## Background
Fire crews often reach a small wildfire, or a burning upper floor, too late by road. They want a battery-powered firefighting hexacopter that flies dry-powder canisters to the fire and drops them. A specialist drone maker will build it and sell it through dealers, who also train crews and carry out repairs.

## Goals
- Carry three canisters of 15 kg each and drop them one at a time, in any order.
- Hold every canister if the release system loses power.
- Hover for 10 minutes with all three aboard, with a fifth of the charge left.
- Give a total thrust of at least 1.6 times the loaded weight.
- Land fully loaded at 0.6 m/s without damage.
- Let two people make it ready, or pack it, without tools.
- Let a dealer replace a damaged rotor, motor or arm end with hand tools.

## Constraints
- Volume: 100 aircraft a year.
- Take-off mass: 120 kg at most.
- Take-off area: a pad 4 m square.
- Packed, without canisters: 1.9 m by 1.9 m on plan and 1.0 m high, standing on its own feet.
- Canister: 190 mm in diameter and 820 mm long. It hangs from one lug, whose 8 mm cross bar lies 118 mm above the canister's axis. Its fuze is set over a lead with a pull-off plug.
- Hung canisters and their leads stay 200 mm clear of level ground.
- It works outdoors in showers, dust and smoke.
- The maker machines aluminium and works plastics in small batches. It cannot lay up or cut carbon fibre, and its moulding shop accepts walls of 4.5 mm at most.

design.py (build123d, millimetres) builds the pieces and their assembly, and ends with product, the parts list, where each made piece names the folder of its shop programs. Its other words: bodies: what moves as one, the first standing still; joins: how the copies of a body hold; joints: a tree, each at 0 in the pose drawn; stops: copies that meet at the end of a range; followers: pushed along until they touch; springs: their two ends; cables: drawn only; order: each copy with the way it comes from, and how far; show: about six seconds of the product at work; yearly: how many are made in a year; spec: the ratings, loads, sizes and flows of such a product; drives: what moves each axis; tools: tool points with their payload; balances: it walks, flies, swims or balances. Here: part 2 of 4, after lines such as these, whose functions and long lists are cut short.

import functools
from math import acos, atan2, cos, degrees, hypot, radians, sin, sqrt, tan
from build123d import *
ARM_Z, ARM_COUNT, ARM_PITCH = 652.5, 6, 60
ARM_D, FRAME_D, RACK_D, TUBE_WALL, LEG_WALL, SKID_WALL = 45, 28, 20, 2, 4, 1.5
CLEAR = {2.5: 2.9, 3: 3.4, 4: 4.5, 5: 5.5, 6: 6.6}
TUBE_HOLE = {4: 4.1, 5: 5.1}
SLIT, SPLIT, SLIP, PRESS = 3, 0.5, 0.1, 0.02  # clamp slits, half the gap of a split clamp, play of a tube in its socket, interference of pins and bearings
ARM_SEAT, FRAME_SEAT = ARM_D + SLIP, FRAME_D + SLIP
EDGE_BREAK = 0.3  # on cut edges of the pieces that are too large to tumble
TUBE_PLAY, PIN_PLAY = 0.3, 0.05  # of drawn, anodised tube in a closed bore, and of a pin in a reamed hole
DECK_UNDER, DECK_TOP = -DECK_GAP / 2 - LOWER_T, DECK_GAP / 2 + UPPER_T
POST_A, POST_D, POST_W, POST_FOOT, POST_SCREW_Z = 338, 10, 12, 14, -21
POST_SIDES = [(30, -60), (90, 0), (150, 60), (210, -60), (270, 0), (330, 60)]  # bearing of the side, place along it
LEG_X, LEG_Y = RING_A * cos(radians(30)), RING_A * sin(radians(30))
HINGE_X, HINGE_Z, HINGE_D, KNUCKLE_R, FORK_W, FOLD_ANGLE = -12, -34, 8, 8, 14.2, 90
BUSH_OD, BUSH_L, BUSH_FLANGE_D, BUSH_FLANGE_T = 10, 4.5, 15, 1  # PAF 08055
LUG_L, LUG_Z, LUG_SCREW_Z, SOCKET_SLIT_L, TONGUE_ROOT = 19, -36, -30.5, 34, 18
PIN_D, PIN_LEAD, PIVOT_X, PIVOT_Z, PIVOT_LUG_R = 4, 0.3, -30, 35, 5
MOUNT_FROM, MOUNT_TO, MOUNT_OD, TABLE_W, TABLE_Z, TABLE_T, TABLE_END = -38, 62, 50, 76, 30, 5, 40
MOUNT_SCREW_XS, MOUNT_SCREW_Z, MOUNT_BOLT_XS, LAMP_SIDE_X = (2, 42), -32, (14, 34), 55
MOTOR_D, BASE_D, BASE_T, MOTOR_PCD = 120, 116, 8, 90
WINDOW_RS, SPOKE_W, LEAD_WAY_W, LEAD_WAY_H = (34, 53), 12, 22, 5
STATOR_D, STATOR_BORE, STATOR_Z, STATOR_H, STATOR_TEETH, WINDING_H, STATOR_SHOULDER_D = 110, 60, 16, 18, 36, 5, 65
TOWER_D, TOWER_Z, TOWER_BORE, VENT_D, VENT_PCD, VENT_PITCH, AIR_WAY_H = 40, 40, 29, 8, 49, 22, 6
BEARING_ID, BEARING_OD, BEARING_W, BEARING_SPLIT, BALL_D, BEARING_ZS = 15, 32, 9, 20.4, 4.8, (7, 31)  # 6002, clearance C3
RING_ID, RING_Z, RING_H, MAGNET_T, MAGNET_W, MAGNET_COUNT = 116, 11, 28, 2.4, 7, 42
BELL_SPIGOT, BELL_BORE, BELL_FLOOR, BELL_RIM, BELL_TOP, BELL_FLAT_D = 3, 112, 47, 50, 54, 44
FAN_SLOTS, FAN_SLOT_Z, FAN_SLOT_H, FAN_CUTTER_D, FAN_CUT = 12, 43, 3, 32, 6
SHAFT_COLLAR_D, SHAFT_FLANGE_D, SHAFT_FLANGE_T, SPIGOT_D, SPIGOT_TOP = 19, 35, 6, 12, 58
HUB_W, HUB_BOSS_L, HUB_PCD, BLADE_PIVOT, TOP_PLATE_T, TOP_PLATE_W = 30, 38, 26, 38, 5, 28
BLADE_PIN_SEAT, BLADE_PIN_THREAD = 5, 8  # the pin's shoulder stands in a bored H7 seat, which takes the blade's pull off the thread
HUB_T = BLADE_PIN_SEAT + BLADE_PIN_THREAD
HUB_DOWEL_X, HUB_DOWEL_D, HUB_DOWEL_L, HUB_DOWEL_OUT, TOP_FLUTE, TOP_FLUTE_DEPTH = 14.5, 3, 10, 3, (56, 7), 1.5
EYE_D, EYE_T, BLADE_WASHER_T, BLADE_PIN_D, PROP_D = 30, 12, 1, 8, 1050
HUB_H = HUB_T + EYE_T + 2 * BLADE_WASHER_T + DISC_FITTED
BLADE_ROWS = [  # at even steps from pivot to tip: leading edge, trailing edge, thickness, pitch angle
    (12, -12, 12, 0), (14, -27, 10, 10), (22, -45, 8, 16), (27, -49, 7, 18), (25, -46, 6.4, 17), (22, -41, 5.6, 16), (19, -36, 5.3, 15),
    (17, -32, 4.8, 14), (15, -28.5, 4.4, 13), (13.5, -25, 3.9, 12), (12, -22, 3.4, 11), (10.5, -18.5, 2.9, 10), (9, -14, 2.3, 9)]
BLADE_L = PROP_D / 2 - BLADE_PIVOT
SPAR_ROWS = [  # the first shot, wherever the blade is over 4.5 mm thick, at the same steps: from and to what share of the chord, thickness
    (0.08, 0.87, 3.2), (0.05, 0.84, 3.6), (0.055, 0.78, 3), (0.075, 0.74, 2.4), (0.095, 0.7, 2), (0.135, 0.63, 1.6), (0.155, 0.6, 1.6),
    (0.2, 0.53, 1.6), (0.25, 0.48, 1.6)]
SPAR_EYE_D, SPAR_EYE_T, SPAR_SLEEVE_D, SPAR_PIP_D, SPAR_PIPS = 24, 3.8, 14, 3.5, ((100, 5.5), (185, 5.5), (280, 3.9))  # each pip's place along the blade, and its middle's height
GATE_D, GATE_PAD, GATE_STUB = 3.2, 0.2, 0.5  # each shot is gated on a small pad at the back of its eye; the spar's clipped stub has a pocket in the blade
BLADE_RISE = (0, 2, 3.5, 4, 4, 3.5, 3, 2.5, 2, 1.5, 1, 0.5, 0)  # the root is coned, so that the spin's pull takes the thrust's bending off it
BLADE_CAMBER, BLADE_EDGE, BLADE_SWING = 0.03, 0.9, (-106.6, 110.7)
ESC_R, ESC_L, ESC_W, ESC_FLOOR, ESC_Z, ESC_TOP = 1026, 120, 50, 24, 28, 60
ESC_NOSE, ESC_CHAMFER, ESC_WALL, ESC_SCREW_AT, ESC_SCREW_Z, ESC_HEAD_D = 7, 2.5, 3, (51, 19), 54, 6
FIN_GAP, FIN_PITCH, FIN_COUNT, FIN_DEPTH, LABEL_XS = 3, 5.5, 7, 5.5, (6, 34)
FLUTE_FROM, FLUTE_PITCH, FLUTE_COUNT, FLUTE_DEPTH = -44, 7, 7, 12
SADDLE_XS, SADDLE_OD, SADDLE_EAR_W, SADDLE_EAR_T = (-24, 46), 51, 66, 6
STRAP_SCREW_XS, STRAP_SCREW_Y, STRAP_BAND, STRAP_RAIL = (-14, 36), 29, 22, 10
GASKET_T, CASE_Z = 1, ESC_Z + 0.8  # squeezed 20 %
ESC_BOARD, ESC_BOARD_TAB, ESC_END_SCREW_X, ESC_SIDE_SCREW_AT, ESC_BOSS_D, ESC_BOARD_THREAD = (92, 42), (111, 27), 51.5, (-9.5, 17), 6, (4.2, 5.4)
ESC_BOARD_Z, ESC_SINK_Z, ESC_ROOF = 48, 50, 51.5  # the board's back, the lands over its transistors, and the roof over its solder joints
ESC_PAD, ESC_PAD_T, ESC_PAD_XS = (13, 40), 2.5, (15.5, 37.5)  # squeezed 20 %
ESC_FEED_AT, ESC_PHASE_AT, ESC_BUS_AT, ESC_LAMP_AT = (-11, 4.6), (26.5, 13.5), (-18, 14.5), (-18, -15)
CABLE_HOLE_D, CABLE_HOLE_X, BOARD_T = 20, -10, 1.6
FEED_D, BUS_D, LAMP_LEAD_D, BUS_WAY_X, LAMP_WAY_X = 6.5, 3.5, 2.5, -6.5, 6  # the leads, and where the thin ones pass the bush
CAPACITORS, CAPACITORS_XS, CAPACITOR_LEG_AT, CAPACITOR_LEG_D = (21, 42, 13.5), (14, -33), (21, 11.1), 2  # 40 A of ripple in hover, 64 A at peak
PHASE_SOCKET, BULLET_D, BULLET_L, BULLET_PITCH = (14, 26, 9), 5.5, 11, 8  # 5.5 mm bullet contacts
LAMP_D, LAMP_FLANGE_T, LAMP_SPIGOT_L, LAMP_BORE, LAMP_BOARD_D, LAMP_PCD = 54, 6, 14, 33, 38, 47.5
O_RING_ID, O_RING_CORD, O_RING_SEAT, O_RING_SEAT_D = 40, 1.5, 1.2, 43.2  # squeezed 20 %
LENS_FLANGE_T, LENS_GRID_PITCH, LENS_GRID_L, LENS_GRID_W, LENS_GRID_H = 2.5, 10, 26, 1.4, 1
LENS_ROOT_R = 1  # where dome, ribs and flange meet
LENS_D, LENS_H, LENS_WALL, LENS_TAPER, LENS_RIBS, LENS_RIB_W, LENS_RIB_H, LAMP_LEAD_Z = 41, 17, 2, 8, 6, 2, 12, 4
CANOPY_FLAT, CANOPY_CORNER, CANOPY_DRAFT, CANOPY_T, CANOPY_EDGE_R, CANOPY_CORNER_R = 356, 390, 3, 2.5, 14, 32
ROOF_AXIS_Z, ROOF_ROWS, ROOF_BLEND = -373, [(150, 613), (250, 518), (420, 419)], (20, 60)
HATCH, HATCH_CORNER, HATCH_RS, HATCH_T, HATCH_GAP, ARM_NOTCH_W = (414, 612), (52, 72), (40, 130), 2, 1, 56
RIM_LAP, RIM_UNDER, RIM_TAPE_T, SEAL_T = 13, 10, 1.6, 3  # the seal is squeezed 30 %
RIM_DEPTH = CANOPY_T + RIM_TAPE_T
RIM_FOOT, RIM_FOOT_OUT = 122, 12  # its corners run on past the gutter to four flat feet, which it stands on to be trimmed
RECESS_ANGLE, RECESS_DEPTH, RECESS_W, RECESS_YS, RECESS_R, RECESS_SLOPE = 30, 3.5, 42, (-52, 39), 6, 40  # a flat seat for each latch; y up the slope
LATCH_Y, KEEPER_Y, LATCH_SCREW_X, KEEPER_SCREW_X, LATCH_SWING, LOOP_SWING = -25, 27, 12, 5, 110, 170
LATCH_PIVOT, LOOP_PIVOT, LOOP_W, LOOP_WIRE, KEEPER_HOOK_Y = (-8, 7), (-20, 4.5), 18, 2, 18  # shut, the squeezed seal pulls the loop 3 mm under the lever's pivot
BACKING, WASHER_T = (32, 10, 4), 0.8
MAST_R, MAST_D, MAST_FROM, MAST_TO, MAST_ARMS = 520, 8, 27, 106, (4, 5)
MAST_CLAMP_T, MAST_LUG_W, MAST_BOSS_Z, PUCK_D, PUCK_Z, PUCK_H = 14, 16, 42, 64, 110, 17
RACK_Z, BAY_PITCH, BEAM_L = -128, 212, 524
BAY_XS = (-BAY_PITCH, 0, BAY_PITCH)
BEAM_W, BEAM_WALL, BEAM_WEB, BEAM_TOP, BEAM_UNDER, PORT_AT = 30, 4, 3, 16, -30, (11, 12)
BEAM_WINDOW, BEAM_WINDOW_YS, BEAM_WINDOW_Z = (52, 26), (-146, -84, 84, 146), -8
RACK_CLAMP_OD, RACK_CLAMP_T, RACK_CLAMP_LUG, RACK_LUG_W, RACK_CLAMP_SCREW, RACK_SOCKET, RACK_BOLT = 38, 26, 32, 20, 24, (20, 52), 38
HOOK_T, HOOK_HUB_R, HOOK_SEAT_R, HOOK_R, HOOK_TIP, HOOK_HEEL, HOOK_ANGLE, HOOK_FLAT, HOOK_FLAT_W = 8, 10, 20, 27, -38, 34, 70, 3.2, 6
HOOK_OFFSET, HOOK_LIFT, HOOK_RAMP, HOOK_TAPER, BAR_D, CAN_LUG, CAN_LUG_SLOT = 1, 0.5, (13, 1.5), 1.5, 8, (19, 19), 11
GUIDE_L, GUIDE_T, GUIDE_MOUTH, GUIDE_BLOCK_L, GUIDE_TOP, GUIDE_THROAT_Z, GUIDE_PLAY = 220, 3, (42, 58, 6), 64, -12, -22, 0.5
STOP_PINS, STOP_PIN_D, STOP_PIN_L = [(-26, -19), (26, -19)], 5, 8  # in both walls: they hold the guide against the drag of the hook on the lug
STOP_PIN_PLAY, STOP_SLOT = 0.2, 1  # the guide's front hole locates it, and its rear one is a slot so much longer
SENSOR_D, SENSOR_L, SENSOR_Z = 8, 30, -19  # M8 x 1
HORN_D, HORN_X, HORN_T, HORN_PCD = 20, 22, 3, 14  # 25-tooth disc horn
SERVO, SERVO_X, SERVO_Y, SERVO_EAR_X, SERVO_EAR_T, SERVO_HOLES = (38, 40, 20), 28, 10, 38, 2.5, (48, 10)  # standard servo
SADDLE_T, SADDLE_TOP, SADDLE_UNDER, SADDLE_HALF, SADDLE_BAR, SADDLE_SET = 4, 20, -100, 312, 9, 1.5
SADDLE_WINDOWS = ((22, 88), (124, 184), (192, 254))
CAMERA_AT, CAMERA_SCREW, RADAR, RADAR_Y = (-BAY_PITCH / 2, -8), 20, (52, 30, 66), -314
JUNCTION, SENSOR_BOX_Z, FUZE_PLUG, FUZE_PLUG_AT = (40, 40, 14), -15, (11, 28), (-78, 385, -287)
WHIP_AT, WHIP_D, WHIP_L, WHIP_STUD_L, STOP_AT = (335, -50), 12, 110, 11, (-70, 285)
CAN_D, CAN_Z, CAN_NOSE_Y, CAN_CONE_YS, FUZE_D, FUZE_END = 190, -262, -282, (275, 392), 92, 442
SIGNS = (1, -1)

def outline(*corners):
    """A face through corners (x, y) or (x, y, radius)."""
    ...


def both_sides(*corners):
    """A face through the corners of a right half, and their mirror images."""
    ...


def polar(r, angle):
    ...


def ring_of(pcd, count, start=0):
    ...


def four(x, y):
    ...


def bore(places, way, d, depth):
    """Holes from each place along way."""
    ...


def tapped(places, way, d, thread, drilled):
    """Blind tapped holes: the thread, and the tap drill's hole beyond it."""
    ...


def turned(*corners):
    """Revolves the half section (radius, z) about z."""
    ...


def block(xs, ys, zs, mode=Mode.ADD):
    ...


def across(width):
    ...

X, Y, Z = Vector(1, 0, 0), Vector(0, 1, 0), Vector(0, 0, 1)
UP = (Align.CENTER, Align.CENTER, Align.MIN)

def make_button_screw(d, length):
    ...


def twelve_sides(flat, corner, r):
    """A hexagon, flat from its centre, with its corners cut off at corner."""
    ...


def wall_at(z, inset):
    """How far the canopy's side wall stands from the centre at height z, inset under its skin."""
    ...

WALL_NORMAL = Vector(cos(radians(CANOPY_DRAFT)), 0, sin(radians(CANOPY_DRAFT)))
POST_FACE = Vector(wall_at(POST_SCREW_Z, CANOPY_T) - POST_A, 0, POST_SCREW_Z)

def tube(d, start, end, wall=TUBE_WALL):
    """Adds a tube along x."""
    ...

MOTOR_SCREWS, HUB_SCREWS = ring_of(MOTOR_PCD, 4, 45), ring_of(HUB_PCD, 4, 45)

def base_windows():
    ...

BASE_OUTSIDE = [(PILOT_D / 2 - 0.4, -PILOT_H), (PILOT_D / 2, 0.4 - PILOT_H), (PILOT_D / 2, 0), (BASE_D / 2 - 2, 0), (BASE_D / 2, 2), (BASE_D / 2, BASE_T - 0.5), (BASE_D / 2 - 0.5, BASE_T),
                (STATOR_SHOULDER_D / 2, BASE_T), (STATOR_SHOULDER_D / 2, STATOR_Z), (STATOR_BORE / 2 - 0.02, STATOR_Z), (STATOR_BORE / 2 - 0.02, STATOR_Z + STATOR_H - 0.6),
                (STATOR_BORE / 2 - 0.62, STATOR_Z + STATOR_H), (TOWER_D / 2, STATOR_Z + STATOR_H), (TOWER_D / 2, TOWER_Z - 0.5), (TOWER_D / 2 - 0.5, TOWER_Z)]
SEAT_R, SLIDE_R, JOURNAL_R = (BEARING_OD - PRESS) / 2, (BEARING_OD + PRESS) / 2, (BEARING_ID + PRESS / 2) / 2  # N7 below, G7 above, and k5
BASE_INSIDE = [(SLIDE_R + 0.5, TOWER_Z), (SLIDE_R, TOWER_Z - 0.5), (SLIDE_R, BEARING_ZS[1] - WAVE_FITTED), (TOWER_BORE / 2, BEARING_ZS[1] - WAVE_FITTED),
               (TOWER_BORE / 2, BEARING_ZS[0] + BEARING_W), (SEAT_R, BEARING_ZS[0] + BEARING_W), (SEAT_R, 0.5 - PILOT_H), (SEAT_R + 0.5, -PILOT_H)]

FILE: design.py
VENT_ANGLES = [window + n * VENT_PITCH for window in range(0, 360, 90) for n in (-1, 0, 1)]
AIR_WAY_RS = (VENT_PCD / 2, WINDOW_RS[0] + 2)


def make_motor_base():
    with BuildPart() as base:
        turned(*BASE_OUTSIDE, *BASE_INSIDE)
        extrude(base_windows(), amount=BASE_T, mode=Mode.SUBTRACT)
        bore([polar(VENT_PCD / 2, angle) for angle in VENT_ANGLES], Z, VENT_D, TOWER_Z)
        with BuildSketch():  # air ways over the mount's table, from the windows to the vents
            for angle in VENT_ANGLES:
                SlotCenterPoint(polar(sum(AIR_WAY_RS) / 2, angle), polar(AIR_WAY_RS[1], angle), VENT_D)
        extrude(amount=AIR_WAY_H, mode=Mode.SUBTRACT)
        bore(MOTOR_SCREWS, Z, 4, BASE_T)
        block((-BASE_D / 2, 3 - WINDOW_RS[1]), across(LEAD_WAY_W), (0, LEAD_WAY_H), Mode.SUBTRACT)
    return base.part


def make_stator():
    r, yoke = STATOR_D / 2, STATOR_BORE / 2 + 5
    with BuildPart() as stator:
        with BuildSketch():
            Circle(r)
            Circle(STATOR_BORE / 2, mode=Mode.SUBTRACT)
            with PolarLocations(r, STATOR_TEETH):
                Rectangle(5, 2, mode=Mode.SUBTRACT)
        extrude(amount=STATOR_H)
        low, high = -WINDING_H, STATOR_H + WINDING_H
        turned((yoke, low + 2), (yoke + 2, low), (r - 5, low), (r - 3, low + 2), (r - 3, high - 2), (r - 5, high), (yoke + 2, high), (yoke, high - 2))
    return stator.part


def make_magnet_ring():
    with BuildPart() as ring:
        Cylinder(MOTOR_D / 2, RING_H, align=UP)
        Hole(RING_ID / 2)
        with BuildSketch(Plane.XY.offset(STATOR_Z - RING_Z - 1)):
            with PolarLocations(RING_ID / 2 - MAGNET_T / 2 + 0.05, MAGNET_COUNT):
                Rectangle(MAGNET_T + 0.1, MAGNET_W)
        extrude(amount=STATOR_H + 2)
    return ring.part


BELL_Z = RING_Z + RING_H
BELL_OUTSIDE = [(RING_ID / 2 - 0.42, BELL_Z - BELL_SPIGOT), (RING_ID / 2 - 0.02, BELL_Z - BELL_SPIGOT + 0.4), (RING_ID / 2 - 0.02, BELL_Z), (MOTOR_D / 2, BELL_Z),
                (MOTOR_D / 2, BELL_RIM - 1), (MOTOR_D / 2 - 1, BELL_RIM), (BELL_FLAT_D / 2, BELL_TOP)]
BELL_INSIDE = [(SPIGOT_D / 2, BELL_TOP), (SPIGOT_D / 2, BELL_FLOOR + 0.6), (SPIGOT_D / 2 + 0.6, BELL_FLOOR), (BELL_BORE / 2, BELL_FLOOR), (BELL_BORE / 2, BELL_Z - BELL_SPIGOT)]
FAN_R = MOTOR_D / 2 + FAN_CUTTER_D / 2 - FAN_CUT


def make_bell():
    with BuildPart() as bell:
        turned(*BELL_OUTSIDE, *BELL_INSIDE)
        bore([(x, y, FAN_SLOT_Z) for x, y in ring_of(2 * FAN_R, FAN_SLOTS)], Z, FAN_CUTTER_D, FAN_SLOT_H)
        bore(HUB_SCREWS, Z, CLEAR[4], BELL_TOP)
    return bell.part


SHAFT_END, FLANGE_Z = BEARING_ZS[0] + 0.3, BELL_FLOOR - SHAFT_FLANGE_T
SHAFT_OUTSIDE = [(JOURNAL_R - 0.5, SHAFT_END), (JOURNAL_R, SHAFT_END + 0.5), (JOURNAL_R, TOWER_Z), (SHAFT_COLLAR_D / 2, TOWER_Z), (SHAFT_COLLAR_D / 2, FLANGE_Z),
                 (SHAFT_FLANGE_D / 2, FLANGE_Z), (SHAFT_FLANGE_D / 2, BELL_FLOOR), (SPIGOT_D / 2 + 0.02, BELL_FLOOR), (SPIGOT_D / 2 + 0.02, SPIGOT_TOP - 0.5), (SPIGOT_D / 2 - 0.48, SPIGOT_TOP)]


def make_motor_shaft():
    with BuildPart() as shaft:
        turned((0, SHAFT_END), *SHAFT_OUTSIDE, (0, SPIGOT_TOP))
        tapped([(0, 0, SHAFT_END)], Z, 6, 12, 16)
        bore([(x, y, FLANGE_Z) for x, y in HUB_SCREWS], Z, 4, SHAFT_FLANGE_T)
    return shaft.part


BLADE_PINS, HUB_DOWELS = ([(s * x, 0) for s in SIGNS] for x in (BLADE_PIVOT, HUB_DOWEL_X))
HUB_DOWEL_Z = HUB_H + HUB_DOWEL_OUT - HUB_DOWEL_L


def make_hub():
    with BuildPart() as hub:
        with BuildSketch():
            SlotCenterToCenter(2 * BLADE_PIVOT, HUB_W)
        extrude(amount=HUB_T)
        with BuildSketch():
            RectangleRounded(HUB_BOSS_L, HUB_W, 3)
        extrude(amount=HUB_H)
        bore([(0, 0, 0)], Z, SPIGOT_D + SLIP, HUB_H)
        bore(HUB_SCREWS, Z, CLEAR[4], HUB_H)
        bore(BLADE_PINS, Z, 6, BLADE_PIN_THREAD)
        with Locations([(x, y, HUB_T) for x, y in BLADE_PINS]):
            CounterSinkHole(BLADE_PIN_D / 2, BLADE_PIN_D / 2 + PIN_LEAD, BLADE_PIN_SEAT, 90)
        bore([(x, y, HUB_H) for x, y in HUB_DOWELS], -Z, HUB_DOWEL_D - PRESS, HUB_DOWEL_L - 1)
    return hub.part


def make_top_plate():
    with BuildPart() as plate:
        with BuildSketch():
            SlotCenterToCenter(2 * BLADE_PIVOT, TOP_PLATE_W)
        extrude(amount=TOP_PLATE_T)
        bore(HUB_SCREWS, Z, CLEAR[4], TOP_PLATE_T)
        bore(BLADE_PINS, Z, BLADE_PIN_D + SLIP, TOP_PLATE_T)
        bore(HUB_DOWELS, Z, HUB_DOWEL_D + PIN_PLAY, TOP_PLATE_T)
        with BuildSketch(Plane.XY.offset(TOP_PLATE_T)):
            SlotOverall(*TOP_FLUTE)
        extrude(amount=-TOP_FLUTE_DEPTH, mode=Mode.SUBTRACT)
    return plate.part


def blade_point(k, f, side):
    """On section k, the point a share f of the chord behind the leading edge: on the back (side 1), the face (-1) or the camber line (0)."""
    lead, trail, thick, pitch = BLADE_ROWS[k]
    y = lead + (trail - lead) * f
    half = (thick - BLADE_EDGE / 2) * 1.3 * sqrt(f) * (1 - f) + BLADE_EDGE / 2 * sqrt(f)
    camber = BLADE_CAMBER * (lead - trail) * 4 * f * (1 - f) * min(pitch / 10, 1)
    return Vector(k * BLADE_L / (len(BLADE_ROWS) - 1), y, BLADE_RISE[k] + y * tan(radians(pitch)) + camber + side * half)


def blade_section(k):
    shares = (0.02, 0.08, 0.2, 0.4, 0.6, 0.8, 1)
    points = [*(blade_point(k, f, 1) for f in shares[::-1]), blade_point(k, 0, 0), *(blade_point(k, f, -1) for f in shares)]
    steps = [*(-sqrt(f) for f in shares[::-1]), 0, *(sqrt(f) for f in shares)]
    return Wire([Edge.make_spline(points, parameters=steps), Edge.make_line(points[-1], points[0])])


def spar_point(k, f, side):
    start, end, thick = SPAR_ROWS[k]
    return blade_point(k, start + (end - start) * f, 0) + Z * side * thick / 2


def spar_section(k):
    back = [(0.01, 0.7), (0.08, 1), (0.5, 1), (0.85, 1), (0.99, 0.6)]
    return Wire.make_polygon([spar_point(k, f, side) for f, side in ((0, 0), *back, (1, 0), *((f, -side) for f, side in back[::-1]))])


def drafted_disc(d, thickness):
    lean = thickness / 2 * tan(radians(2))
    turned((0, -thickness / 2), (d / 2 - lean, -thickness / 2), (d / 2, 0), (d / 2 - lean, thickness / 2), (0, thickness / 2))


def gate_pad(eye_d, stub=0):
    return Solid.make_cylinder(GATE_D / 2, 1 + GATE_PAD + stub, Plane((1 - eye_d / 2, 0, 0), z_dir=-X))


@functools.cache
def whole_blade():
    with BuildPart() as blade:
        add(Solid.make_loft([blade_section(k) for k in range(len(BLADE_ROWS))]))
        drafted_disc(EYE_D, EYE_T)
        add(gate_pad(EYE_D))
        Hole((BLADE_PIN_D + 0.25) / 2)
        for s in SIGNS:  # the root runs into the eye's faces without a step
            revolve(Plane.XZ * outline((0, s * EYE_T / 2), (EYE_D / 2 + 1, s * EYE_T / 2), (EYE_D, s * EYE_T), (0, s * EYE_T)), Axis.Z, mode=Mode.SUBTRACT)
    return blade.part


@functools.cache
def spar_blank():
    """The spar with its sleeve and pips, which centre it in the second mould, left long."""
    with BuildPart() as spar:
        add(Solid.make_loft([spar_section(k) for k in range(len(SPAR_ROWS))]))
        drafted_disc(SPAR_EYE_D, SPAR_EYE_T)
        drafted_disc(SPAR_SLEEVE_D, EYE_T + 2)
        add(gate_pad(SPAR_EYE_D))
        pip = Plane.XZ * outline((0, -EYE_T / 2), (SPAR_PIP_D / 2 - 0.5, -EYE_T / 2), (SPAR_PIP_D / 2, 0), (SPAR_PIP_D / 2 - 0.5, EYE_T / 2), (0, EYE_T / 2))
        with Locations([(x, 0, z) for x, z in SPAR_PIPS]):
            add(Solid.revolve(pip, 360, Axis.Z))
    return spar.part


def make_blade(hand, spar=False):
    with BuildPart() as blade:
        add(whole_blade())
        add(spar_blank(), mode=Mode.INTERSECT if spar else Mode.SUBTRACT)
        if not spar:
            add(gate_pad(SPAR_EYE_D, GATE_STUB), mode=Mode.SUBTRACT)
        if hand < 0:
            mirror(about=Plane.XZ, mode=Mode.REPLACE)
    return blade.part


def make_blade_spar(hand):
    return make_blade(hand, spar=True)


# ---------------------------------------------------------------- speed controller and lamp
ESC_SCREWS = four(*ESC_SCREW_AT)
STRAP_SCREWS = [(x, s * STRAP_SCREW_Y) for x in STRAP_SCREW_XS for s in SIGNS]
ESC_BOARD_SCREWS = [place for s in SIGNS for place in ((s * ESC_END_SCREW_X, 0), (ESC_SIDE_SCREW_AT[0], s * ESC_SIDE_SCREW_AT[1]))]
CAPACITOR_LEG_XS = [x - s * CAPACITOR_LEG_AT[0] for x, s in zip(CAPACITORS_XS, SIGNS)]
FIN_YS = [(k - (FIN_COUNT - 1) / 2) * FIN_PITCH for k in range(FIN_COUNT)]
FLUTES = [(FLUTE_FROM + k * FLUTE_PITCH, s * ESC_W / 2) for s in SIGNS for k in range(FLUTE_COUNT)]


def esc_plan():
    x, y = ESC_L / 2, ESC_W / 2
    return outline((x, -y, 3), (x, y, 3), (ESC_NOSE - x, y, 3), (-x, y - ESC_NOSE, 3), (-x, ESC_NOSE - y, 3), (ESC_NOSE - x, -y, 3))


def esc_room():
    x, y, post_x, post_y = ESC_L / 2 - ESC_WALL, ESC_W / 2 - ESC_WALL, ESC_SCREW_AT[0] - 4, ESC_SCREW_AT[1] - 4
    return both_sides((post_x, -y, 4.5), (post_x, -post_y, 2), (x, -post_y, 4.5), (x, post_y, 4.5), (post_x, post_y, 2), (post_x, y, 4.5))


def esc_recess(end):
    """The room over the board's back as far as end, between the ledges and bosses that the board lies on."""
    start, y, (boss_x, boss_y), r = 4 - ESC_SCREW_AT[0], ESC_W / 2 - ESC_WALL, ESC_SIDE_SCREW_AT, ESC_BOSS_D / 2
    side = [(start, y, 4.5), (boss_x - r, y, 4.5), (boss_x - r, boss_y - r, r), (boss_x + r, boss_y - r, r), (boss_x + r, y, 4.5), (end, y, 4.5)]
    return outline(*side, *[(x, -y, radius) for x, y, radius in side[::-1]])


def esc_reliefs():
    """The deeper rooms over the solder joints, either side of the first land."""
    with BuildSketch() as reliefs:
        add(esc_recess(ESC_PAD_XS[0] - ESC_PAD[0] / 2))
        with Locations((ESC_PHASE_AT[0], 0)):
            SlotOverall(ESC_W - 2 * ESC_WALL, ESC_PAD_XS[1] - ESC_PAD_XS[0] - ESC_PAD[0], rotation=90)
    return reliefs.sketch


def make_esc_case():
    with BuildPart() as case:
        extrude(Plane.XY.offset(CASE_Z) * esc_plan(), amount=ESC_TOP - CASE_Z, dir=Z)
        chamfer(case.edges().group_by(Axis.Z)[-1], ESC_CHAMFER)
        extrude(Plane.XY.offset(CASE_Z) * esc_room(), amount=ESC_BOARD_Z - CASE_Z, dir=Z, mode=Mode.SUBTRACT)
        extrude(Plane.XY.offset(ESC_BOARD_Z) * esc_recess(ESC_SCREW_AT[0] - 4), amount=ESC_SINK_Z - ESC_BOARD_Z, dir=Z, mode=Mode.SUBTRACT)
        extrude(Plane.XY.offset(ESC_SINK_Z) * esc_reliefs(), amount=ESC_ROOF - ESC_SINK_Z, dir=Z, mode=Mode.SUBTRACT)
        with BuildSketch(Plane.XY.offset(ESC_TOP)):
            for end, way in zip(LABEL_XS, (-1, 1)):
                with Locations([(end + way * ESC_L / 2, y) for y in FIN_YS]):
                    SlotOverall(ESC_L, FIN_GAP)
        extrude(amount=-FIN_DEPTH, mode=Mode.SUBTRACT)
        bore([(x, y, ESC_TOP) for x, y in FLUTES], -Z, FIN_GAP, FLUTE_DEPTH)
        block((ESC_L / 2 - PHASE_SOCKET[0], ESC_L / 2), across(PHASE_SOCKET[1]), (CASE_Z, CASE_Z + PHASE_SOCKET[2]), Mode.SUBTRACT)
        bore(ESC_SCREWS, Z, CLEAR[3], ESC_TOP)
        bore([(x, y, ESC_SCREW_Z) for x, y in ESC_SCREWS], Z, ESC_HEAD_D, ESC_TOP)
        tapped([(x, y, ESC_BOARD_Z) for x, y in ESC_BOARD_SCREWS], Z, 3, *ESC_BOARD_THREAD)
    return case.part


def make_esc_gasket():
    with BuildPart() as gasket:
        with BuildSketch():
            add(esc_plan())
            add(esc_room(), mode=Mode.SUBTRACT)
        extrude(amount=GASKET_T)
        bore(ESC_SCREWS, Z, CLEAR[3], GASKET_T)
    return gasket.part


def make_phase_socket():  # bonded into the case's notch, with its tails soldered to the board
    length, width, height = PHASE_SOCKET
    with BuildPart() as socket:
        block((-length, 0), across(width), (0, height))
        bore([(0, n * BULLET_PITCH, height / 2) for n in (-1, 0, 1)], -X, BULLET_D, BULLET_L)
    return socket.part


def make_capacitor_pack():
    (reach, y), z = CAPACITOR_LEG_AT, CAPACITORS[2] - 3
    with BuildPart() as pack:
        add(make_module(CAPACITORS, screwed=False))
        for s in SIGNS:
            with BuildLine(Plane.XZ.offset(s * y)):
                FilletPolyline((0, z), (-reach, z), (-reach, ESC_BOARD_Z + 1 - ESC_Z), radius=3)
            with BuildSketch(Plane((0, -s * y, z), z_dir=X)):
                Circle(CAPACITOR_LEG_D / 2)
            sweep()
    return pack.part


def saddle_section(floor):
    """Half a clamp ring with its two ears; with floor, the controller's floor lies on it."""
    with BuildSketch() as section:
        Circle(SADDLE_OD / 2)
        add(both_sides((SADDLE_EAR_W / 2, SPLIT), (SADDLE_EAR_W / 2, SADDLE_EAR_T, 1)))
        if floor:
            add(both_sides((12, 15), (12, ESC_FLOOR), (ESC_W / 2, ESC_FLOOR), (ESC_W / 2, ESC_Z)))
        Circle(ARM_D / 2, mode=Mode.SUBTRACT)
        add(both_sides((SADDLE_EAR_W, -SADDLE_OD), (SADDLE_EAR_W, SPLIT)), mode=Mode.SUBTRACT)
    return section.sketch


def make_esc_base():
    with BuildPart() as base:
        extrude(Plane.YZ * saddle_section(True), amount=ESC_L / 2, both=True)
        for end, way in zip(SADDLE_XS, (-1, 1)):
            block((end, way * ESC_L), across(2 * SADDLE_EAR_W), (0, ESC_FLOOR), Mode.SUBTRACT)
        with BuildSketch(Plane.XY.offset(ESC_FLOOR)):
            Rectangle(ESC_L, ESC_W)
            add(esc_plan(), mode=Mode.SUBTRACT)
        extrude(amount=ESC_Z - ESC_FLOOR, mode=Mode.SUBTRACT)
        bore(ESC_SCREWS, Z, 3, ESC_Z)
        bore(STRAP_SCREWS, Z, CLEAR[3], SADDLE_EAR_T)
        bore([(CABLE_HOLE_X, 0, 0)], Z, CABLE_HOLE_D, ESC_Z)
    return base.part


def make_esc_strap():
    start, end = SADDLE_XS
    with BuildPart() as strap:
        extrude(Plane.YZ.offset(start) * saddle_section(False), amount=end - start)
        block((start + STRAP_BAND, end - STRAP_BAND), across(SADDLE_EAR_W), (STRAP_RAIL, SADDLE_OD), Mode.SUBTRACT)
        bore(STRAP_SCREWS, Z, 3, SADDLE_EAR_T)
    return strap.part


def make_controller_board():
    x, y, tab_x, tab_y = (size / 2 for size in ESC_BOARD + ESC_BOARD_TAB)
    with BuildPart() as board:
        with BuildSketch():
            add(both_sides((x, -y, 4), (x, -tab_y, 2), (tab_x, -tab_y, 4), (tab_x, tab_y, 4), (x, tab_y, 2), (x, y, 4)))
            with Locations(ESC_BOARD_SCREWS):
                Circle(1.6, mode=Mode.SUBTRACT)
            with Locations([(ESC_FEED_AT[0], s * ESC_FEED_AT[1]) for s in SIGNS]):
                Circle(2.2, mode=Mode.SUBTRACT)
            with Locations([(ESC_PHASE_AT[0], s * ESC_PHASE_AT[1]) for s in (-1, 0, 1)]):
                Circle(3.75 / 2, mode=Mode.SUBTRACT)
            with Locations([(x, s * CAPACITOR_LEG_AT[1]) for x in CAPACITOR_LEG_XS for s in SIGNS]):
                Circle(CAPACITOR_LEG_D / 2 + 0.1, mode=Mode.SUBTRACT)
        extrude(amount=BOARD_T)
    return board.part


def make_cable_bush():  # it seals round each lead
    r = CABLE_HOLE_D / 2
    with BuildPart() as bush:
        turned((0, ARM_D / 2 - 3), (r - 0.4, ARM_D / 2 - 3), (r + 0.6, ARM_D / 2 - 1.5), (r + 0.6, ESC_Z), (r + 2, ESC_Z), (r + 2, ESC_Z + 1), (0, ESC_Z + 1))
        bore([(ESC_FEED_AT[0] - CABLE_HOLE_X, s * ESC_FEED_AT[1]) for s in SIGNS], Z, FEED_D, ESC_TOP)
        bore([(BUS_WAY_X, 0)], Z, BUS_D, ESC_TOP)
        bore([(LAMP_WAY_X, 0)], Z, LAMP_LEAD_D, ESC_TOP)
    return bush.part


def make_pad(size, thickness, holes=(), hole_d=0):
    with BuildPart() as pad:
        with BuildSketch():
            RectangleRounded(*size[:2], 3)
            if holes:
                with Locations(list(holes)):
                    Circle(hole_d / 2, mode=Mode.SUBTRACT)
        extrude(amount=thickness)
    return pad.part


LAMP_SCREWS = ring_of(LAMP_PCD, 2)
HOLDER_OUTSIDE = [(ARM_D / 2 - 0.6, -LAMP_SPIGOT_L), (ARM_D / 2, 0.6 - LAMP_SPIGOT_L), (ARM_D / 2, 0), (LAMP_D / 2, 0), (LAMP_D / 2, LAMP_FLANGE_T)]
LAMP_BOARD_Z = LAMP_FLANGE_T - O_RING_SEAT - BOARD_T
HOLDER_INSIDE = [(O_RING_SEAT_D / 2, LAMP_FLANGE_T), (O_RING_SEAT_D / 2, LAMP_BOARD_Z + BOARD_T), (LAMP_BOARD_D / 2 + 0.2, LAMP_BOARD_Z + BOARD_T),
                 (LAMP_BOARD_D / 2 + 0.2, LAMP_BOARD_Z), (LAMP_BORE / 2, LAMP_BOARD_Z), (LAMP_BORE / 2, -LAMP_SPIGOT_L)]


def make_lamp_holder():
    with BuildPart() as holder:
        turned(*HOLDER_OUTSIDE, *HOLDER_INSIDE)
        bore(LAMP_SCREWS, Z, 2.5, LAMP_FLANGE_T)
        bore([(0, -LAMP_D / 2, LAMP_SIDE_X - MOUNT_TO)], Y, 3, LAMP_D)
    return holder.part


def make_lamp_board():
    with BuildPart() as board:
        Cylinder(LAMP_BOARD_D / 2, BOARD_T, align=UP)
    return board.part


def lens_dome(inset):
    r, top = LENS_D / 2 - inset, LENS_H - inset
    return [(r, 0), (r - top * tan(radians(LENS_TAPER)), top, 4 - inset), (0, top)]


def lens_hollow():
    """Half the section of the room under the dome. Its rounded mouth ends inside the O-ring."""
    (r, _), *crown = lens_dome(LENS_WALL)
    return Plane.XZ * outline((0, -1), (O_RING_ID / 2, -1), (O_RING_ID / 2, 0), (r, 0, LENS_ROOT_R), *crown)


def make_lens():
    with BuildPart() as lens:
        turned((0, 0), *lens_dome(0))
        turned((0, 0), (LAMP_D / 2, 0), (LAMP_D / 2 - 0.1, LENS_FLANGE_T), (0, LENS_FLANGE_T))
        with BuildSketch():
            with PolarLocations(LENS_D / 2, LENS_RIBS, start_angle=30):
                Rectangle(8, LENS_RIB_W + 0.4)
        extrude(amount=LENS_RIB_H, taper=1.5)
        flange = lens.faces().filter_by(Plane.XY).sort_by(Axis.Z)[1]
        fillet({*lens.edges(Select.NEW), *flange.inner_wires()[0].edges()}, LENS_ROOT_R)
        with BuildSketch(Plane.XY.offset(LENS_H)):
            with PolarLocations(LENS_GRID_PITCH / 2, 4):
                Rectangle(LENS_GRID_W, LENS_GRID_L)
        extrude(amount=LENS_GRID_H)
        revolve(lens_hollow(), Axis.Z, mode=Mode.SUBTRACT)
        bore(LAMP_SCREWS, Z, CLEAR[2.5], LENS_H)
    return lens.part


# ---------------------------------------------------------------- canopy
@functools.cache
def canopy_body(inset):
    """The canopy as a solid, inset under its skin."""
    (x0, r0), (x1, r1), (x2, r2) = ROOF_ROWS
    steep, shallow = atan2(r0 - r1, x1 - x0), atan2(r1 - r2, x2 - x1)
    mean, lift = (steep + shallow) / 2, inset / cos((steep - shallow) / 2)
    roof = both_sides((x2, 0), (x2, r2 - inset / cos(shallow)), (x1 - lift * sin(mean), r1 - lift * cos(mean), ROOF_BLEND[1] + inset),
                      (x0 - inset * tan(steep / 2), r0 - inset, ROOF_BLEND[0] - inset))
    foot = DECK_UNDER - 20
    shift = wall_at(foot, inset) - CANOPY_FLAT
    with BuildPart() as body:
        with BuildSketch(Plane.XY.offset(foot)):
            add(twelve_sides(CANOPY_FLAT + shift, CANOPY_CORNER + shift, CANOPY_CORNER_R + shift))
        extrude(amount=r0 + ROOF_AXIS_Z - foot + 10, taper=CANOPY_DRAFT)
        revolve(Pos(0, 0, ROOF_AXIS_Z) * roof, Axis((0, 0, ROOF_AXIS_Z), X), 180, mode=Mode.INTERSECT)
        walls = [f for f in body.faces() if abs(f.normal_at().Z) < 0.1]
        fillet([e for f in walls for e in f.edges() if e.bounding_box().min.Z > 0], CANOPY_EDGE_R - inset)
        grown, (low, high) = inset * tan(radians(RECESS_SLOPE / 2)), RECESS_YS
        floor = both_sides((RECESS_W / 2 + grown, low - grown), (RECESS_W / 2 + grown, high + grown, RECESS_R + grown))
        add([on_recess(end, inset) * Solid.extrude_taper(floor, Z * 2 * RECESS_DEPTH, RECESS_SLOPE - 90) for end in SIGNS], mode=Mode.SUBTRACT)
    return body.part


def hatch_plan(grown):
    x, y, slant = HATCH[0] / 2 + grown, HATCH[1] / 2 + grown, atan2(HATCH_CORNER[1], HATCH_CORNER[0])
    end = HATCH[0] / 2 - HATCH_CORNER[0] + grown * tan(slant / 2)
    side = HATCH[1] / 2 - HATCH_CORNER[1] + grown * tan(radians(45) - slant / 2)
    small, large = (r + grown for r in HATCH_RS)
    return both_sides((end, -y, small), (x, -side, large), (x, side, large), (end, y, small))


def on_recess(end, inset=0):
    """A place on the floor of a latch's recess: z out of the skin, y up the slope. end is 1 at the front and -1 at the rear."""
    return Rot(0, 0, 90 - 90 * end) * Pos(0, 0, ROOF_AXIS_Z) * Rot(RECESS_ANGLE, 0, 0) * Pos(0, 0, ROOF_ROWS[0][1] - RECESS_DEPTH - inset)

def roof_holes(x, y):
    for end in SIGNS:
        for s in SIGNS:
            add(Solid.make_cylinder(CLEAR[3] / 2, 10, Plane(on_recess(end, 5) * Pos(s * x, y, 0))), mode=Mode.SUBTRACT)


def make_canopy():
    with BuildPart() as canopy:
        add(canopy_body(0))
        add(canopy_body(CANOPY_T), mode=Mode.SUBTRACT)
        split(bisect_by=Plane.XY.offset(DECK_UNDER))
        extrude(hatch_plan(HATCH_GAP), amount=300, dir=Z, mode=Mode.SUBTRACT)
        notch = Plane.YZ.offset(CANOPY_CORNER - 20) * both_sides((ARM_NOTCH_W / 2, -ARM_NOTCH_W), (ARM_NOTCH_W / 2, ARM_NOTCH_W / 2, ARM_NOTCH_W / 2))
        for k in range(ARM_COUNT):
            extrude(notch.rotate(Axis.Z, ARM_PITCH * k), amount=30, dir=polar(1, ARM_PITCH * k), mode=Mode.SUBTRACT)
        for bearing, along in POST_SIDES:
            way = WALL_NORMAL.rotate(Axis.Z, bearing)
            bore([(POST_FACE + (POST_A, along, 0)).rotate(Axis.Z, bearing) - way], way, CLEAR[5], 6)
        roof_holes(LATCH_SCREW_X, LATCH_Y)
    return canopy.part


def roof_skin(outer, inner, plan):
    """Adds the part of the roof between two depths under its skin that lies over plan."""
    add(canopy_body(outer))
    add(canopy_body(inner), mode=Mode.SUBTRACT)
    extrude(plan, amount=300, dir=Z, mode=Mode.INTERSECT)


def make_hatch():
    with BuildPart() as hatch:
        roof_skin(0, HATCH_T, hatch_plan(0))
        roof_holes(KEEPER_SCREW_X, KEEPER_Y)
    return hatch.part


def rim_plan():
    with BuildSketch() as plan:
        add(hatch_plan(RIM_UNDER + RIM_FOOT_OUT))
        Rectangle(*(size + 2 * RIM_UNDER for size in HATCH), mode=Mode.INTERSECT)
    return plan.sketch


def make_hatch_rim():  # with its tape, a closed gutter, which spills over the canopy at its corners, well under its inner edge
    with BuildPart() as rim:
        roof_skin(RIM_DEPTH, RIM_DEPTH + HATCH_T, rim_plan())
        split(bisect_by=Plane.XY.offset(RIM_FOOT))
        extrude(hatch_plan(-RIM_LAP), amount=300, dir=Z, mode=Mode.SUBTRACT)
    return rim.part


def make_rim_tape():
    with BuildPart() as tape:
        roof_skin(CANOPY_T, RIM_DEPTH, hatch_plan(RIM_UNDER))
        extrude(hatch_plan(HATCH_GAP), amount=300, dir=Z, mode=Mode.SUBTRACT)
    return tape.part


def make_hatch_seal():
    with BuildPart() as seal:
        roof_skin(RIM_DEPTH - SEAL_T, RIM_DEPTH, hatch_plan(-2))
        extrude(hatch_plan(2 - RIM_LAP), amount=300, dir=Z, mode=Mode.SUBTRACT)
    return seal.part


def make_backing_plate():
    with BuildPart() as plate:
        with BuildSketch():
            RectangleRounded(*BACKING[:2], 2)
        extrude(amount=BACKING[2])
        bore([(s * x, 0, 0) for s in SIGNS for x in (LATCH_SCREW_X, KEEPER_SCREW_X)], Z, 3, BACKING[2])
    return plate.part


def make_latch_base():
    y, z = LATCH_PIVOT
    with BuildPart() as base:
        with BuildSketch():
            with Locations((0, LATCH_Y)):
                RectangleRounded(2 * LATCH_SCREW_X + 8, 10, 3)
            add(both_sides((7, LATCH_Y - 8, 2), (7, y + 4, 2)))
        extrude(amount=1)
        extrude(Plane.YZ * outline((y - 3, 0), (y + 3, 0), (y + 3, z + 3, 3), (y - 3, z + 3, 3)), amount=4.8, both=True)
        add(Solid.make_cylinder(1.25, 15, Plane((-7.5, y, z), z_dir=X)))
        bore([(s * LATCH_SCREW_X, LATCH_Y, 0) for s in SIGNS], Z, CLEAR[3], 1)
    return base.part


def make_latch_lever():
    (y, z), tail = LATCH_PIVOT, LATCH_Y - 14
    with BuildPart() as lever:
        extrude(Plane.YZ * outline((y + 4, z - 4, 4), (y + 4, z + 4.5, 4), (LATCH_Y, z + 3.5, 20), (tail, z + 1, 1), (tail, z - 1), (tail + 5, z - 1), (tail + 8, 1), (LATCH_Y, 1)),
                amount=7.5, both=True)
        block(across(10), (y - 5, y + 5), (0, 2 * z), Mode.SUBTRACT)
        bore([(-8, y, z)], X, 2.6, 16)
        bore([(-8, *LOOP_PIVOT)], X, LOOP_WIRE + SLIP, 16)
    return lever.part


def make_latch_loop():
    reach = Vector(0, KEEPER_HOOK_Y + LOOP_WIRE / 2, 1 + LOOP_WIRE / 2) - (0, *LOOP_PIVOT)
    path = Plane((0, *LOOP_PIVOT), x_dir=X, z_dir=X.cross(reach)) * both_sides((LOOP_W / 2, 0, 1.4), (LOOP_W / 2, reach.length, 3.5)).outer_wire()
    with BuildPart() as loop:
        with BuildSketch(Plane(path @ 0, z_dir=path % 0)):
            Circle(LOOP_WIRE / 2)
        sweep(path=path)
    return loop.part


def make_latch_keeper():
    y = KEEPER_HOOK_Y
    with BuildPart() as keeper:
        with BuildSketch():
            with Locations((0, KEEPER_Y)):
                RectangleRounded(2 * KEEPER_SCREW_X + 9, 9, 3)
        extrude(amount=1)
        extrude(Plane.YZ * outline((y - 2, 0), (KEEPER_Y, 0), (KEEPER_Y, 1), (y, 1), (y, 3.2), (y + 2, 3.6), (y + 2, 5), (y - 2, 5, 2)), amount=4.5, both=True)
        extrude(Plane.YZ * outline((y + 3.5, 1), (KEEPER_Y + 4, 1), (KEEPER_Y + 4, 3), (KEEPER_Y - 2, 3)), amount=1.5, both=True)  # lifts the loop over the screws
        bore([(s * KEEPER_SCREW_X, KEEPER_Y, 0) for s in SIGNS], Z, CLEAR[3], 1)
    return keeper.part


# ---------------------------------------------------------------- antennas
def mast_clamp_face():
    with BuildSketch() as face:
        Circle(MOUNT_OD / 2)
        add(both_sides((MAST_CLAMP_T / 2, 0), (MAST_CLAMP_T / 2, MAST_BOSS_Z, 2)))
        add(both_sides((MAST_LUG_W / 2, LUG_Z, 2), (MAST_LUG_W / 2, 0)))
        fillet([v for v in face.vertices() if abs(hypot(v.X, v.Y) - MOUNT_OD / 2) < 0.01 and abs(v.X) < 10], 4.5)
    return face.sketch


def make_mast_clamp():
    with BuildPart() as clamp:
        extrude(Plane.YZ * mast_clamp_face(), amount=MAST_CLAMP_T / 2, both=True)
        bore([(-MAST_CLAMP_T, 0, 0)], X, ARM_SEAT, 2 * MAST_CLAMP_T)
        block(across(MAST_CLAMP_T), across(SLIT), (LUG_Z, 0), Mode.SUBTRACT)
        bore([(0, 0, MAST_FROM)], Z, MAST_D + SLIP, MAST_BOSS_Z)
        bore([(0, 0, LUG_SCREW_Z - 1)], -Y, CLEAR[4], 10)
        bore([(0, 0, LUG_SCREW_Z - 1)], Y, 4, 10)
    return clamp.part


def make_mast():
    with BuildPart() as mast:
        Cylinder(MAST_D / 2, MAST_TO - MAST_FROM, align=UP)
    return mast.part


def make_antenna():
    r = PUCK_D / 2
    with BuildPart() as puck:
        turned((0, PUCK_H), (r - 11, PUCK_H), (r - 10, PUCK_H - 0.6), (r - 2, PUCK_H - 2, 3), (r, 6, 2), (r - 4, 0, 3), (7, 0), (7, -16), (MAST_D / 2 + 0.05, -16),
               (MAST_D / 2 + 0.05, MAST_TO - PUCK_Z), (0, MAST_TO - PUCK_Z))
    return puck.part


# ---------------------------------------------------------------- rack
def rack_clamp_face():
    with BuildSketch() as face:
        Circle(RACK_CLAMP_OD / 2)
        add(outline((0, -RACK_LUG_W / 2), (RACK_CLAMP_LUG, -RACK_LUG_W / 2, 3), (RACK_CLAMP_LUG, RACK_LUG_W / 2, 3), (0, RACK_LUG_W / 2)))
        add(outline((0, -13), (0, 13), (-RACK_SOCKET[1], 13, 1), (-RACK_SOCKET[1], -13, 1)))
        fillet([v for v in face.vertices() if abs(hypot(v.X, v.Y) - RACK_CLAMP_OD / 2) < 0.01 and abs(v.Y) > 5], 6.5)
    return face.sketch


def make_rack_clamp():
    with BuildPart() as clamp:
        extrude(rack_clamp_face(), amount=RACK_CLAMP_T / 2, both=True)
        Hole(FRAME_SEAT / 2)
        block((0, RACK_CLAMP_LUG), across(SLIT), across(RACK_CLAMP_T), Mode.SUBTRACT)
        bore([(-RACK_SOCKET[0], 0, 0)], -X, RACK_D + TUBE_PLAY, RACK_SOCKET[1])
        bore([(-RACK_BOLT, 0, -RACK_CLAMP_T / 2)], Z, TUBE_HOLE[4], RACK_CLAMP_T)
        bore([(RACK_CLAMP_SCREW, 0, 0)], -Y, CLEAR[6], 12)
        bore([(RACK_CLAMP_SCREW, 0, 0)], Y, 6, 12)
    return clamp.part


RACK_L = 2 * (LEG_X - RACK_SOCKET[0])
RACK_BOLT_XS = [LEG_X - RACK_BOLT, 0, RACK_BOLT - LEG_X]


def make_rack_tube():
    with BuildPart() as rail:
        tube(RACK_D, *across(RACK_L))
        bore([(x, 0, RACK_D / 2) for x in RACK_BOLT_XS], -Z, TUBE_HOLE[4], RACK_D)
    return rail.part


PORTS = [(s * PORT_AT[0], PORT_AT[1]) for s in SIGNS]
SERVO_SCREWS = [(SERVO_Y + y, z) for y, z in four(SERVO_HOLES[0] / 2, SERVO_HOLES[1] / 2)]
HORN_SCREWS = [(0, s * HORN_PCD / 2) for s in SIGNS]


def beam_section():
    x, inner, web = BEAM_W / 2, BEAM_W / 2 - BEAM_WALL, BEAM_TOP - BEAM_WEB
    return both_sides((inner - 4, web), (inner - 4, PORT_AT[1] - 4, 2), (inner, PORT_AT[1] - 4, 1), (inner, BEAM_UNDER, 0.5), (x, BEAM_UNDER, 0.5), (x, BEAM_TOP, 1))


def make_beam():
    with BuildPart() as beam:
        extrude(Plane.XZ * beam_section(), amount=BEAM_L / 2, both=True)
        with BuildSketch() as plan:
            Rectangle(BEAM_W, BEAM_L)
            chamfer(plan.vertices(), EDGE_BREAK)
        extrude(amount=BEAM_TOP - BEAM_UNDER, both=True, mode=Mode.INTERSECT)
        with BuildSketch(Plane.YZ):
            with Locations([(y, BEAM_WINDOW_Z) for y in BEAM_WINDOW_YS]):
                RectangleRounded(*BEAM_WINDOW, 8)
            with Locations([(s * LEG_Y, 0) for s in SIGNS]):
                Circle((RACK_D + TUBE_PLAY) / 2)
        extrude(amount=BEAM_W, both=True, mode=Mode.SUBTRACT)
        walls = beam.faces().filter_by(Plane.YZ).sort_by(Axis.X)
        chamfer([edge for face in (walls[0], walls[-1]) for rim in face.inner_wires() for edge in rim.edges()], EDGE_BREAK)
        with BuildSketch(Plane.YZ):
            Circle((BUSH_OD - PRESS) / 2)
            with Locations(STOP_PINS):
                Circle((STOP_PIN_D - PRESS) / 2)
        extrude(amount=BEAM_W, both=True, mode=Mode.SUBTRACT)
        bore([(BEAM_W / 2, y, z) for y, z in SERVO_SCREWS], -X, 3, BEAM_WALL + 1)
        bore([(-BEAM_W / 2, 0, SENSOR_Z)], X, SENSOR_D, BEAM_WALL)
        bore([(0, y, BEAM_TOP) for y in (-LEG_Y, 0, LEG_Y)], -Z, CLEAR[4], BEAM_WEB)
        for s in SIGNS:
            tapped([(x, s * BEAM_L / 2, z) for x, z in PORTS], -s * Y, 4, 10, 13)
    return beam.part


def hook_face():
    """Seen along the shaft. The seat's centre lies beside the shaft, so the load draws the hook shut; a shallow ramp at the tip picks the lug up."""
    down = lambda r, angle: polar(r, angle - 90)
    throat, (ramp, lift) = BAR_D / 2 + 0.6, HOOK_RAMP
    with BuildSketch() as face:
        Circle(HOOK_R)
        add(outline((0, 0), down(50, HOOK_TIP), down(60, 10), down(50, HOOK_HEEL)), mode=Mode.INTERSECT)
        add(outline((0, 0), down(HOOK_R, HOOK_HEEL), down(HOOK_HUB_R, HOOK_HEEL + degrees(acos(HOOK_HUB_R / HOOK_R)))))
        with BuildSketch(mode=Mode.SUBTRACT):
            with Locations((HOOK_OFFSET, 0)):
                Circle(HOOK_SEAT_R)
                add(outline(down(HOOK_SEAT_R, HOOK_TIP + ramp), down(HOOK_SEAT_R + 2 * lift, HOOK_TIP - ramp / 2), (0, 0)))
            add(outline((throat, 0), (throat, -HOOK_R), (-HOOK_R, -HOOK_R), (-HOOK_R, 0)), mode=Mode.INTERSECT)
        Circle(HOOK_HUB_R)
        fillet([v for v in face.vertices() if abs(v.X - throat) < 0.01], 3.2)
    return face.sketch


def make_hook():
    with BuildPart() as hook:
        extrude(Plane.YZ * hook_face(), amount=HOOK_T / 2, both=True)
        tip = hook.faces().filter_by(Axis((0, 0, 0), (0, *polar(1, HOOK_TIP)))).sort_by(Axis.Y)[0]
        chamfer(tip.edges().filter_by(Plane.YZ), HOOK_TAPER)
        bore([(-HOOK_T, 0, 0)], X, HINGE_D, 2 * HOOK_T)
        bore([(0, 0, 0)], Z, 4, HOOK_HUB_R)
    return hook.part


def make_lug_guide():  # a funnel both ways leads the lug to the hook, and a strip shuts the channel either side of it
    (x, y), mouth = (size / 2 + GUIDE_PLAY for size in CAN_LUG), BEAM_UNDER - GUIDE_MOUTH[2]
    with BuildPart() as guide:
        with BuildSketch(Plane.XY.offset(BEAM_UNDER)):
            RectangleRounded(BEAM_W, GUIDE_L, 4)
        extrude(amount=-GUIDE_T)
        with BuildSketch(Plane.XY.offset(mouth)):
            RectangleRounded(*GUIDE_MOUTH[:2], 4)
        extrude(amount=GUIDE_MOUTH[2])
        for s in SIGNS:
            side = outline((s * y, GUIDE_TOP), (s * y, GUIDE_THROAT_Z), (s * (y + GUIDE_THROAT_Z - BEAM_UNDER), BEAM_UNDER), (s * GUIDE_BLOCK_L / 2, BEAM_UNDER), (s * GUIDE_BLOCK_L / 2, GUIDE_TOP, 4))
            extrude(Plane.YZ * side, amount=BEAM_W / 2 - BEAM_WALL - 0.2, both=True)
        along = extrude(Plane.YZ * both_sides((y + GUIDE_THROAT_Z - mouth, mouth), (y, GUIDE_THROAT_Z)), amount=BEAM_W, both=True, mode=Mode.PRIVATE)
        athwart = extrude(Plane.XZ * both_sides((x + GUIDE_MOUTH[2] - 1, mouth), (x, BEAM_UNDER - 1), (x, BEAM_UNDER)), amount=GUIDE_L, both=True, mode=Mode.PRIVATE)
        add(along & athwart, mode=Mode.SUBTRACT)
        bore([(-HOOK_T / 2 - 1, 0, 0)], X, 2 * HOOK_R + 2, HOOK_T + 2)
        with BuildSketch(Plane.YZ):
            with Locations(STOP_PINS[0]):
                Circle((STOP_PIN_D + STOP_PIN_PLAY) / 2)
            with Locations(STOP_PINS[1]):
                SlotCenterToCenter(STOP_SLOT, STOP_PIN_D + STOP_PIN_PLAY)
        extrude(amount=BEAM_W / 2, both=True, mode=Mode.SUBTRACT)
    return guide.part


def make_lug_sensor():  # with its lock nut
    with BuildPart() as sensor:
        Cylinder(SENSOR_D / 2, SENSOR_L, align=UP)
        with BuildSketch(Plane.XY.offset(BEAM_WALL)):
            RegularPolygon(6.5, 6, major_radius=False)
        extrude(amount=4)
    return sensor.part


HOOK_SHAFT_END = -BEAM_W / 2 - BUSH_FLANGE_T
HOOK_SHAFT = [(HINGE_D / 2 - 0.52, HOOK_SHAFT_END), (HINGE_D / 2 - 0.02, HOOK_SHAFT_END + 0.5), (HINGE_D / 2 - 0.02, HORN_X - HORN_T), (HORN_D / 2, HORN_X - HORN_T), (HORN_D / 2, HORN_X)]


def make_hook_shaft():  # along z, with its flat toward y
    with BuildPart() as shaft:
        turned((0, HOOK_SHAFT_END), *HOOK_SHAFT, (0, HORN_X))
        block(across(HINGE_D), (HOOK_FLAT, HINGE_D), across(HOOK_FLAT_W), Mode.SUBTRACT)
        bore([(x, y, HORN_X - HORN_T) for x, y in HORN_SCREWS], Z, CLEAR[3], HORN_T)
    return shaft.part


def make_servo_mount():
    with BuildPart() as mount:
        with BuildSketch():
            RectangleRounded(SERVO_HOLES[0] + 8, SERVO[2] + 7, 3)
            RectangleRounded(SERVO[1] + 1, SERVO[2] + 2, 3.2, mode=Mode.SUBTRACT)
            with Locations(four(SERVO_HOLES[0] / 2, SERVO_HOLES[1] / 2)):
                Circle(CLEAR[3] / 2, mode=Mode.SUBTRACT)
        extrude(amount=SERVO_EAR_X - BEAM_W / 2)
    return mount.part


def make_servo_case():
    with BuildPart() as case:
        with BuildSketch(Plane.XY.offset(SERVO_X)):
            with Locations((SERVO_Y, 0)):
                RectangleRounded(*SERVO[1:], 2)
        extrude(amount=SERVO[0])
        with BuildSketch(Plane.XY.offset(SERVO_EAR_X)):
            with Locations((SERVO_Y, 0)):
                RectangleRounded(SERVO_HOLES[0] + 7, SERVO[2] - 1, 2)
            with Locations(SERVO_SCREWS):
                Circle(CLEAR[3] / 2, mode=Mode.SUBTRACT)
        extrude(amount=SERVO_EAR_T)
        bore([(0, 0, SERVO_X)], Z, 6, 6)
    return case.part


def make_servo_horn():
    with BuildPart() as horn:
        turned((0, HORN_X), (HORN_D / 2, HORN_X), (HORN_D / 2, HORN_X + HORN_T), (4.5, HORN_X + HORN_T), (4.5, SERVO_X - 0.2), (2.97, SERVO_X - 0.2), (2.97, SERVO_X + 5.9), (0, SERVO_X + 5.9))
        bore([(x, y, HORN_X) for x, y in HORN_SCREWS], Z, 3, HORN_T)
    return horn.part


CRADLE_Z, CRADLE_R = CAN_Z - RACK_Z, CAN_D / 2 + HOOK_LIFT + SLIP  # the opening hook first lifts the canister
SADDLE_SCREWS = [(bay + x, z) for bay in BAY_XS for x, z in PORTS]
CAMERA_SCREWS = [(CAMERA_AT[0] + s * CAMERA_SCREW / 2, CAMERA_AT[1]) for s in SIGNS]
SENSOR_BOX_SCREWS = [(0, SENSOR_BOX_Z + s * CAMERA_SCREW / 2) for s in SIGNS]


def make_saddle():
    chord = CRADLE_Z + CRADLE_R + SADDLE_BAR
    with BuildPart() as saddle:
        with BuildSketch() as face:
            add(both_sides((SADDLE_HALF, SADDLE_UNDER), (SADDLE_HALF - 10, CRADLE_Z + 66, 30), (BAY_PITCH + 56, chord - 8, 8), (BAY_PITCH + 50, SADDLE_TOP, 8)))
            with Locations([(x, CRADLE_Z) for x in BAY_XS]):
                Circle(CRADLE_R, mode=Mode.SUBTRACT)
            fillet(face.vertices().group_by(Axis.Y)[0], 3)
            for s in SIGNS:
                for near, far in SADDLE_WINDOWS:
                    add(outline((s * near, chord, 5), (s * far, chord, 5), (s * far, SADDLE_TOP - 14, 5), (s * near, SADDLE_TOP - 14, 5)), mode=Mode.SUBTRACT)
                add(outline((s * (BAY_PITCH / 2 - 60), chord - 8, 4), (s * (BAY_PITCH / 2 + 60), chord - 8, 4), (s * BAY_PITCH / 2, chord - 54, 6)), mode=Mode.SUBTRACT)
            with Locations(SADDLE_SCREWS):  # slotted, to be set to the canisters with a feeler gauge
                SlotCenterToCenter(2 * SADDLE_SET, CLEAR[4], rotation=90, mode=Mode.SUBTRACT)
            with Locations(CAMERA_SCREWS + SENSOR_BOX_SCREWS):
                Circle(CLEAR[3] / 2, mode=Mode.SUBTRACT)
        extrude(amount=SADDLE_T)
    return saddle.part


def make_camera():
    with BuildPart() as camera:
        with BuildSketch():
            with Locations((0, -8)):
                RectangleRounded(44, 62, 6)
        extrude(amount=6)
        with BuildSketch(Plane.XY.offset(6)):
            with Locations((0, 6)):
                RectangleRounded(28, 28, 4)
        extrude(amount=18)
        with Locations((0, 6, 24)):
            Cylinder(8, 12, align=UP)
        bore([(0, 6, 36)], -Z, 12, 1.5)
        bore([(s * CAMERA_SCREW / 2, 0, 0) for s in SIGNS], Z, 3, 5.5)
    return camera.part


def make_radar():
    with BuildPart() as radar:
        with BuildSketch():
            RectangleRounded(*RADAR[:2], 4)
        extrude(amount=RADAR[2])
        chamfer(radar.edges().group_by(Axis.Z)[-1], 2)
        bore([(s * RADAR[0] / 3, 0, 0) for s in SIGNS], Z, 3, 6)
    return radar.part


def make_junction_box():
    with BuildPart() as junction:
        add(make_module(JUNCTION, screwed=False))
        with Locations([(x, y, JUNCTION[2]) for x, y in four(JUNCTION[0] / 2 - 8, JUNCTION[1] / 2 - 8)]):
            add(make_button_screw(3, 6))
        bore([(s * CAMERA_SCREW / 2, 0, 0) for s in SIGNS], Z, 3, 5.5)
    return junction.part


def make_fuze_plug():
    r, length = FUZE_PLUG[0] / 2, FUZE_PLUG[1]
    with BuildPart() as plug:
        turned((0, 0), (2.5, 0), (r, -10), (r, 8 - length), (r - 1, 8 - length), (r - 1, -length), (0, -length))
    return plug.part


def make_link_antenna():
    r = WHIP_D / 2
    with BuildPart() as whip:
        turned((0, WHIP_STUD_L), (3, WHIP_STUD_L), (3, 0), (r + 1, 0), (r + 1, -14), (r, -16), (r - 1, -WHIP_L, 4), (0, -WHIP_L))
    return whip.part


def make_canister():
    r, (start, end) = CAN_D / 2, CAN_CONE_YS
    with BuildPart() as shell:
        revolve(outline((0, CAN_NOSE_Y - r), (r, CAN_NOSE_Y - r, r), (r, start + 8, 30), (FUZE_D / 2 - 2, end), (0, end)), Axis.Y)
    return shell.part


def make_canister_lug():
    bar, (x, y) = -CRADLE_Z - sqrt((HOOK_SEAT_R - BAR_D / 2) ** 2 - HOOK_OFFSET**2), (size / 2 for size in CAN_LUG)
    with BuildPart() as lug:
        extrude(Plane.YZ * both_sides((y, CAN_D / 2), (y, bar + 9)), amount=x, both=True)
        chamfer(lug.edges().group_by(Axis.Z)[-1], 3)
        extrude(Plane.XZ.offset(-20) * both_sides((14, CAN_D / 2 - 3), (14, CAN_D / 2 + 1.5)), amount=40, dir=-Y)
        block(across(CAN_LUG_SLOT), across(20), (CAN_D / 2 + 1.5, bar + 10), Mode.SUBTRACT)
        add(Solid.make_cylinder(BAR_D / 2, 16, Plane((-8, 0, bar), z_dir=X)))
        bore([(0, -30, 0)], Y, CAN_D, 60)
    return lug.part
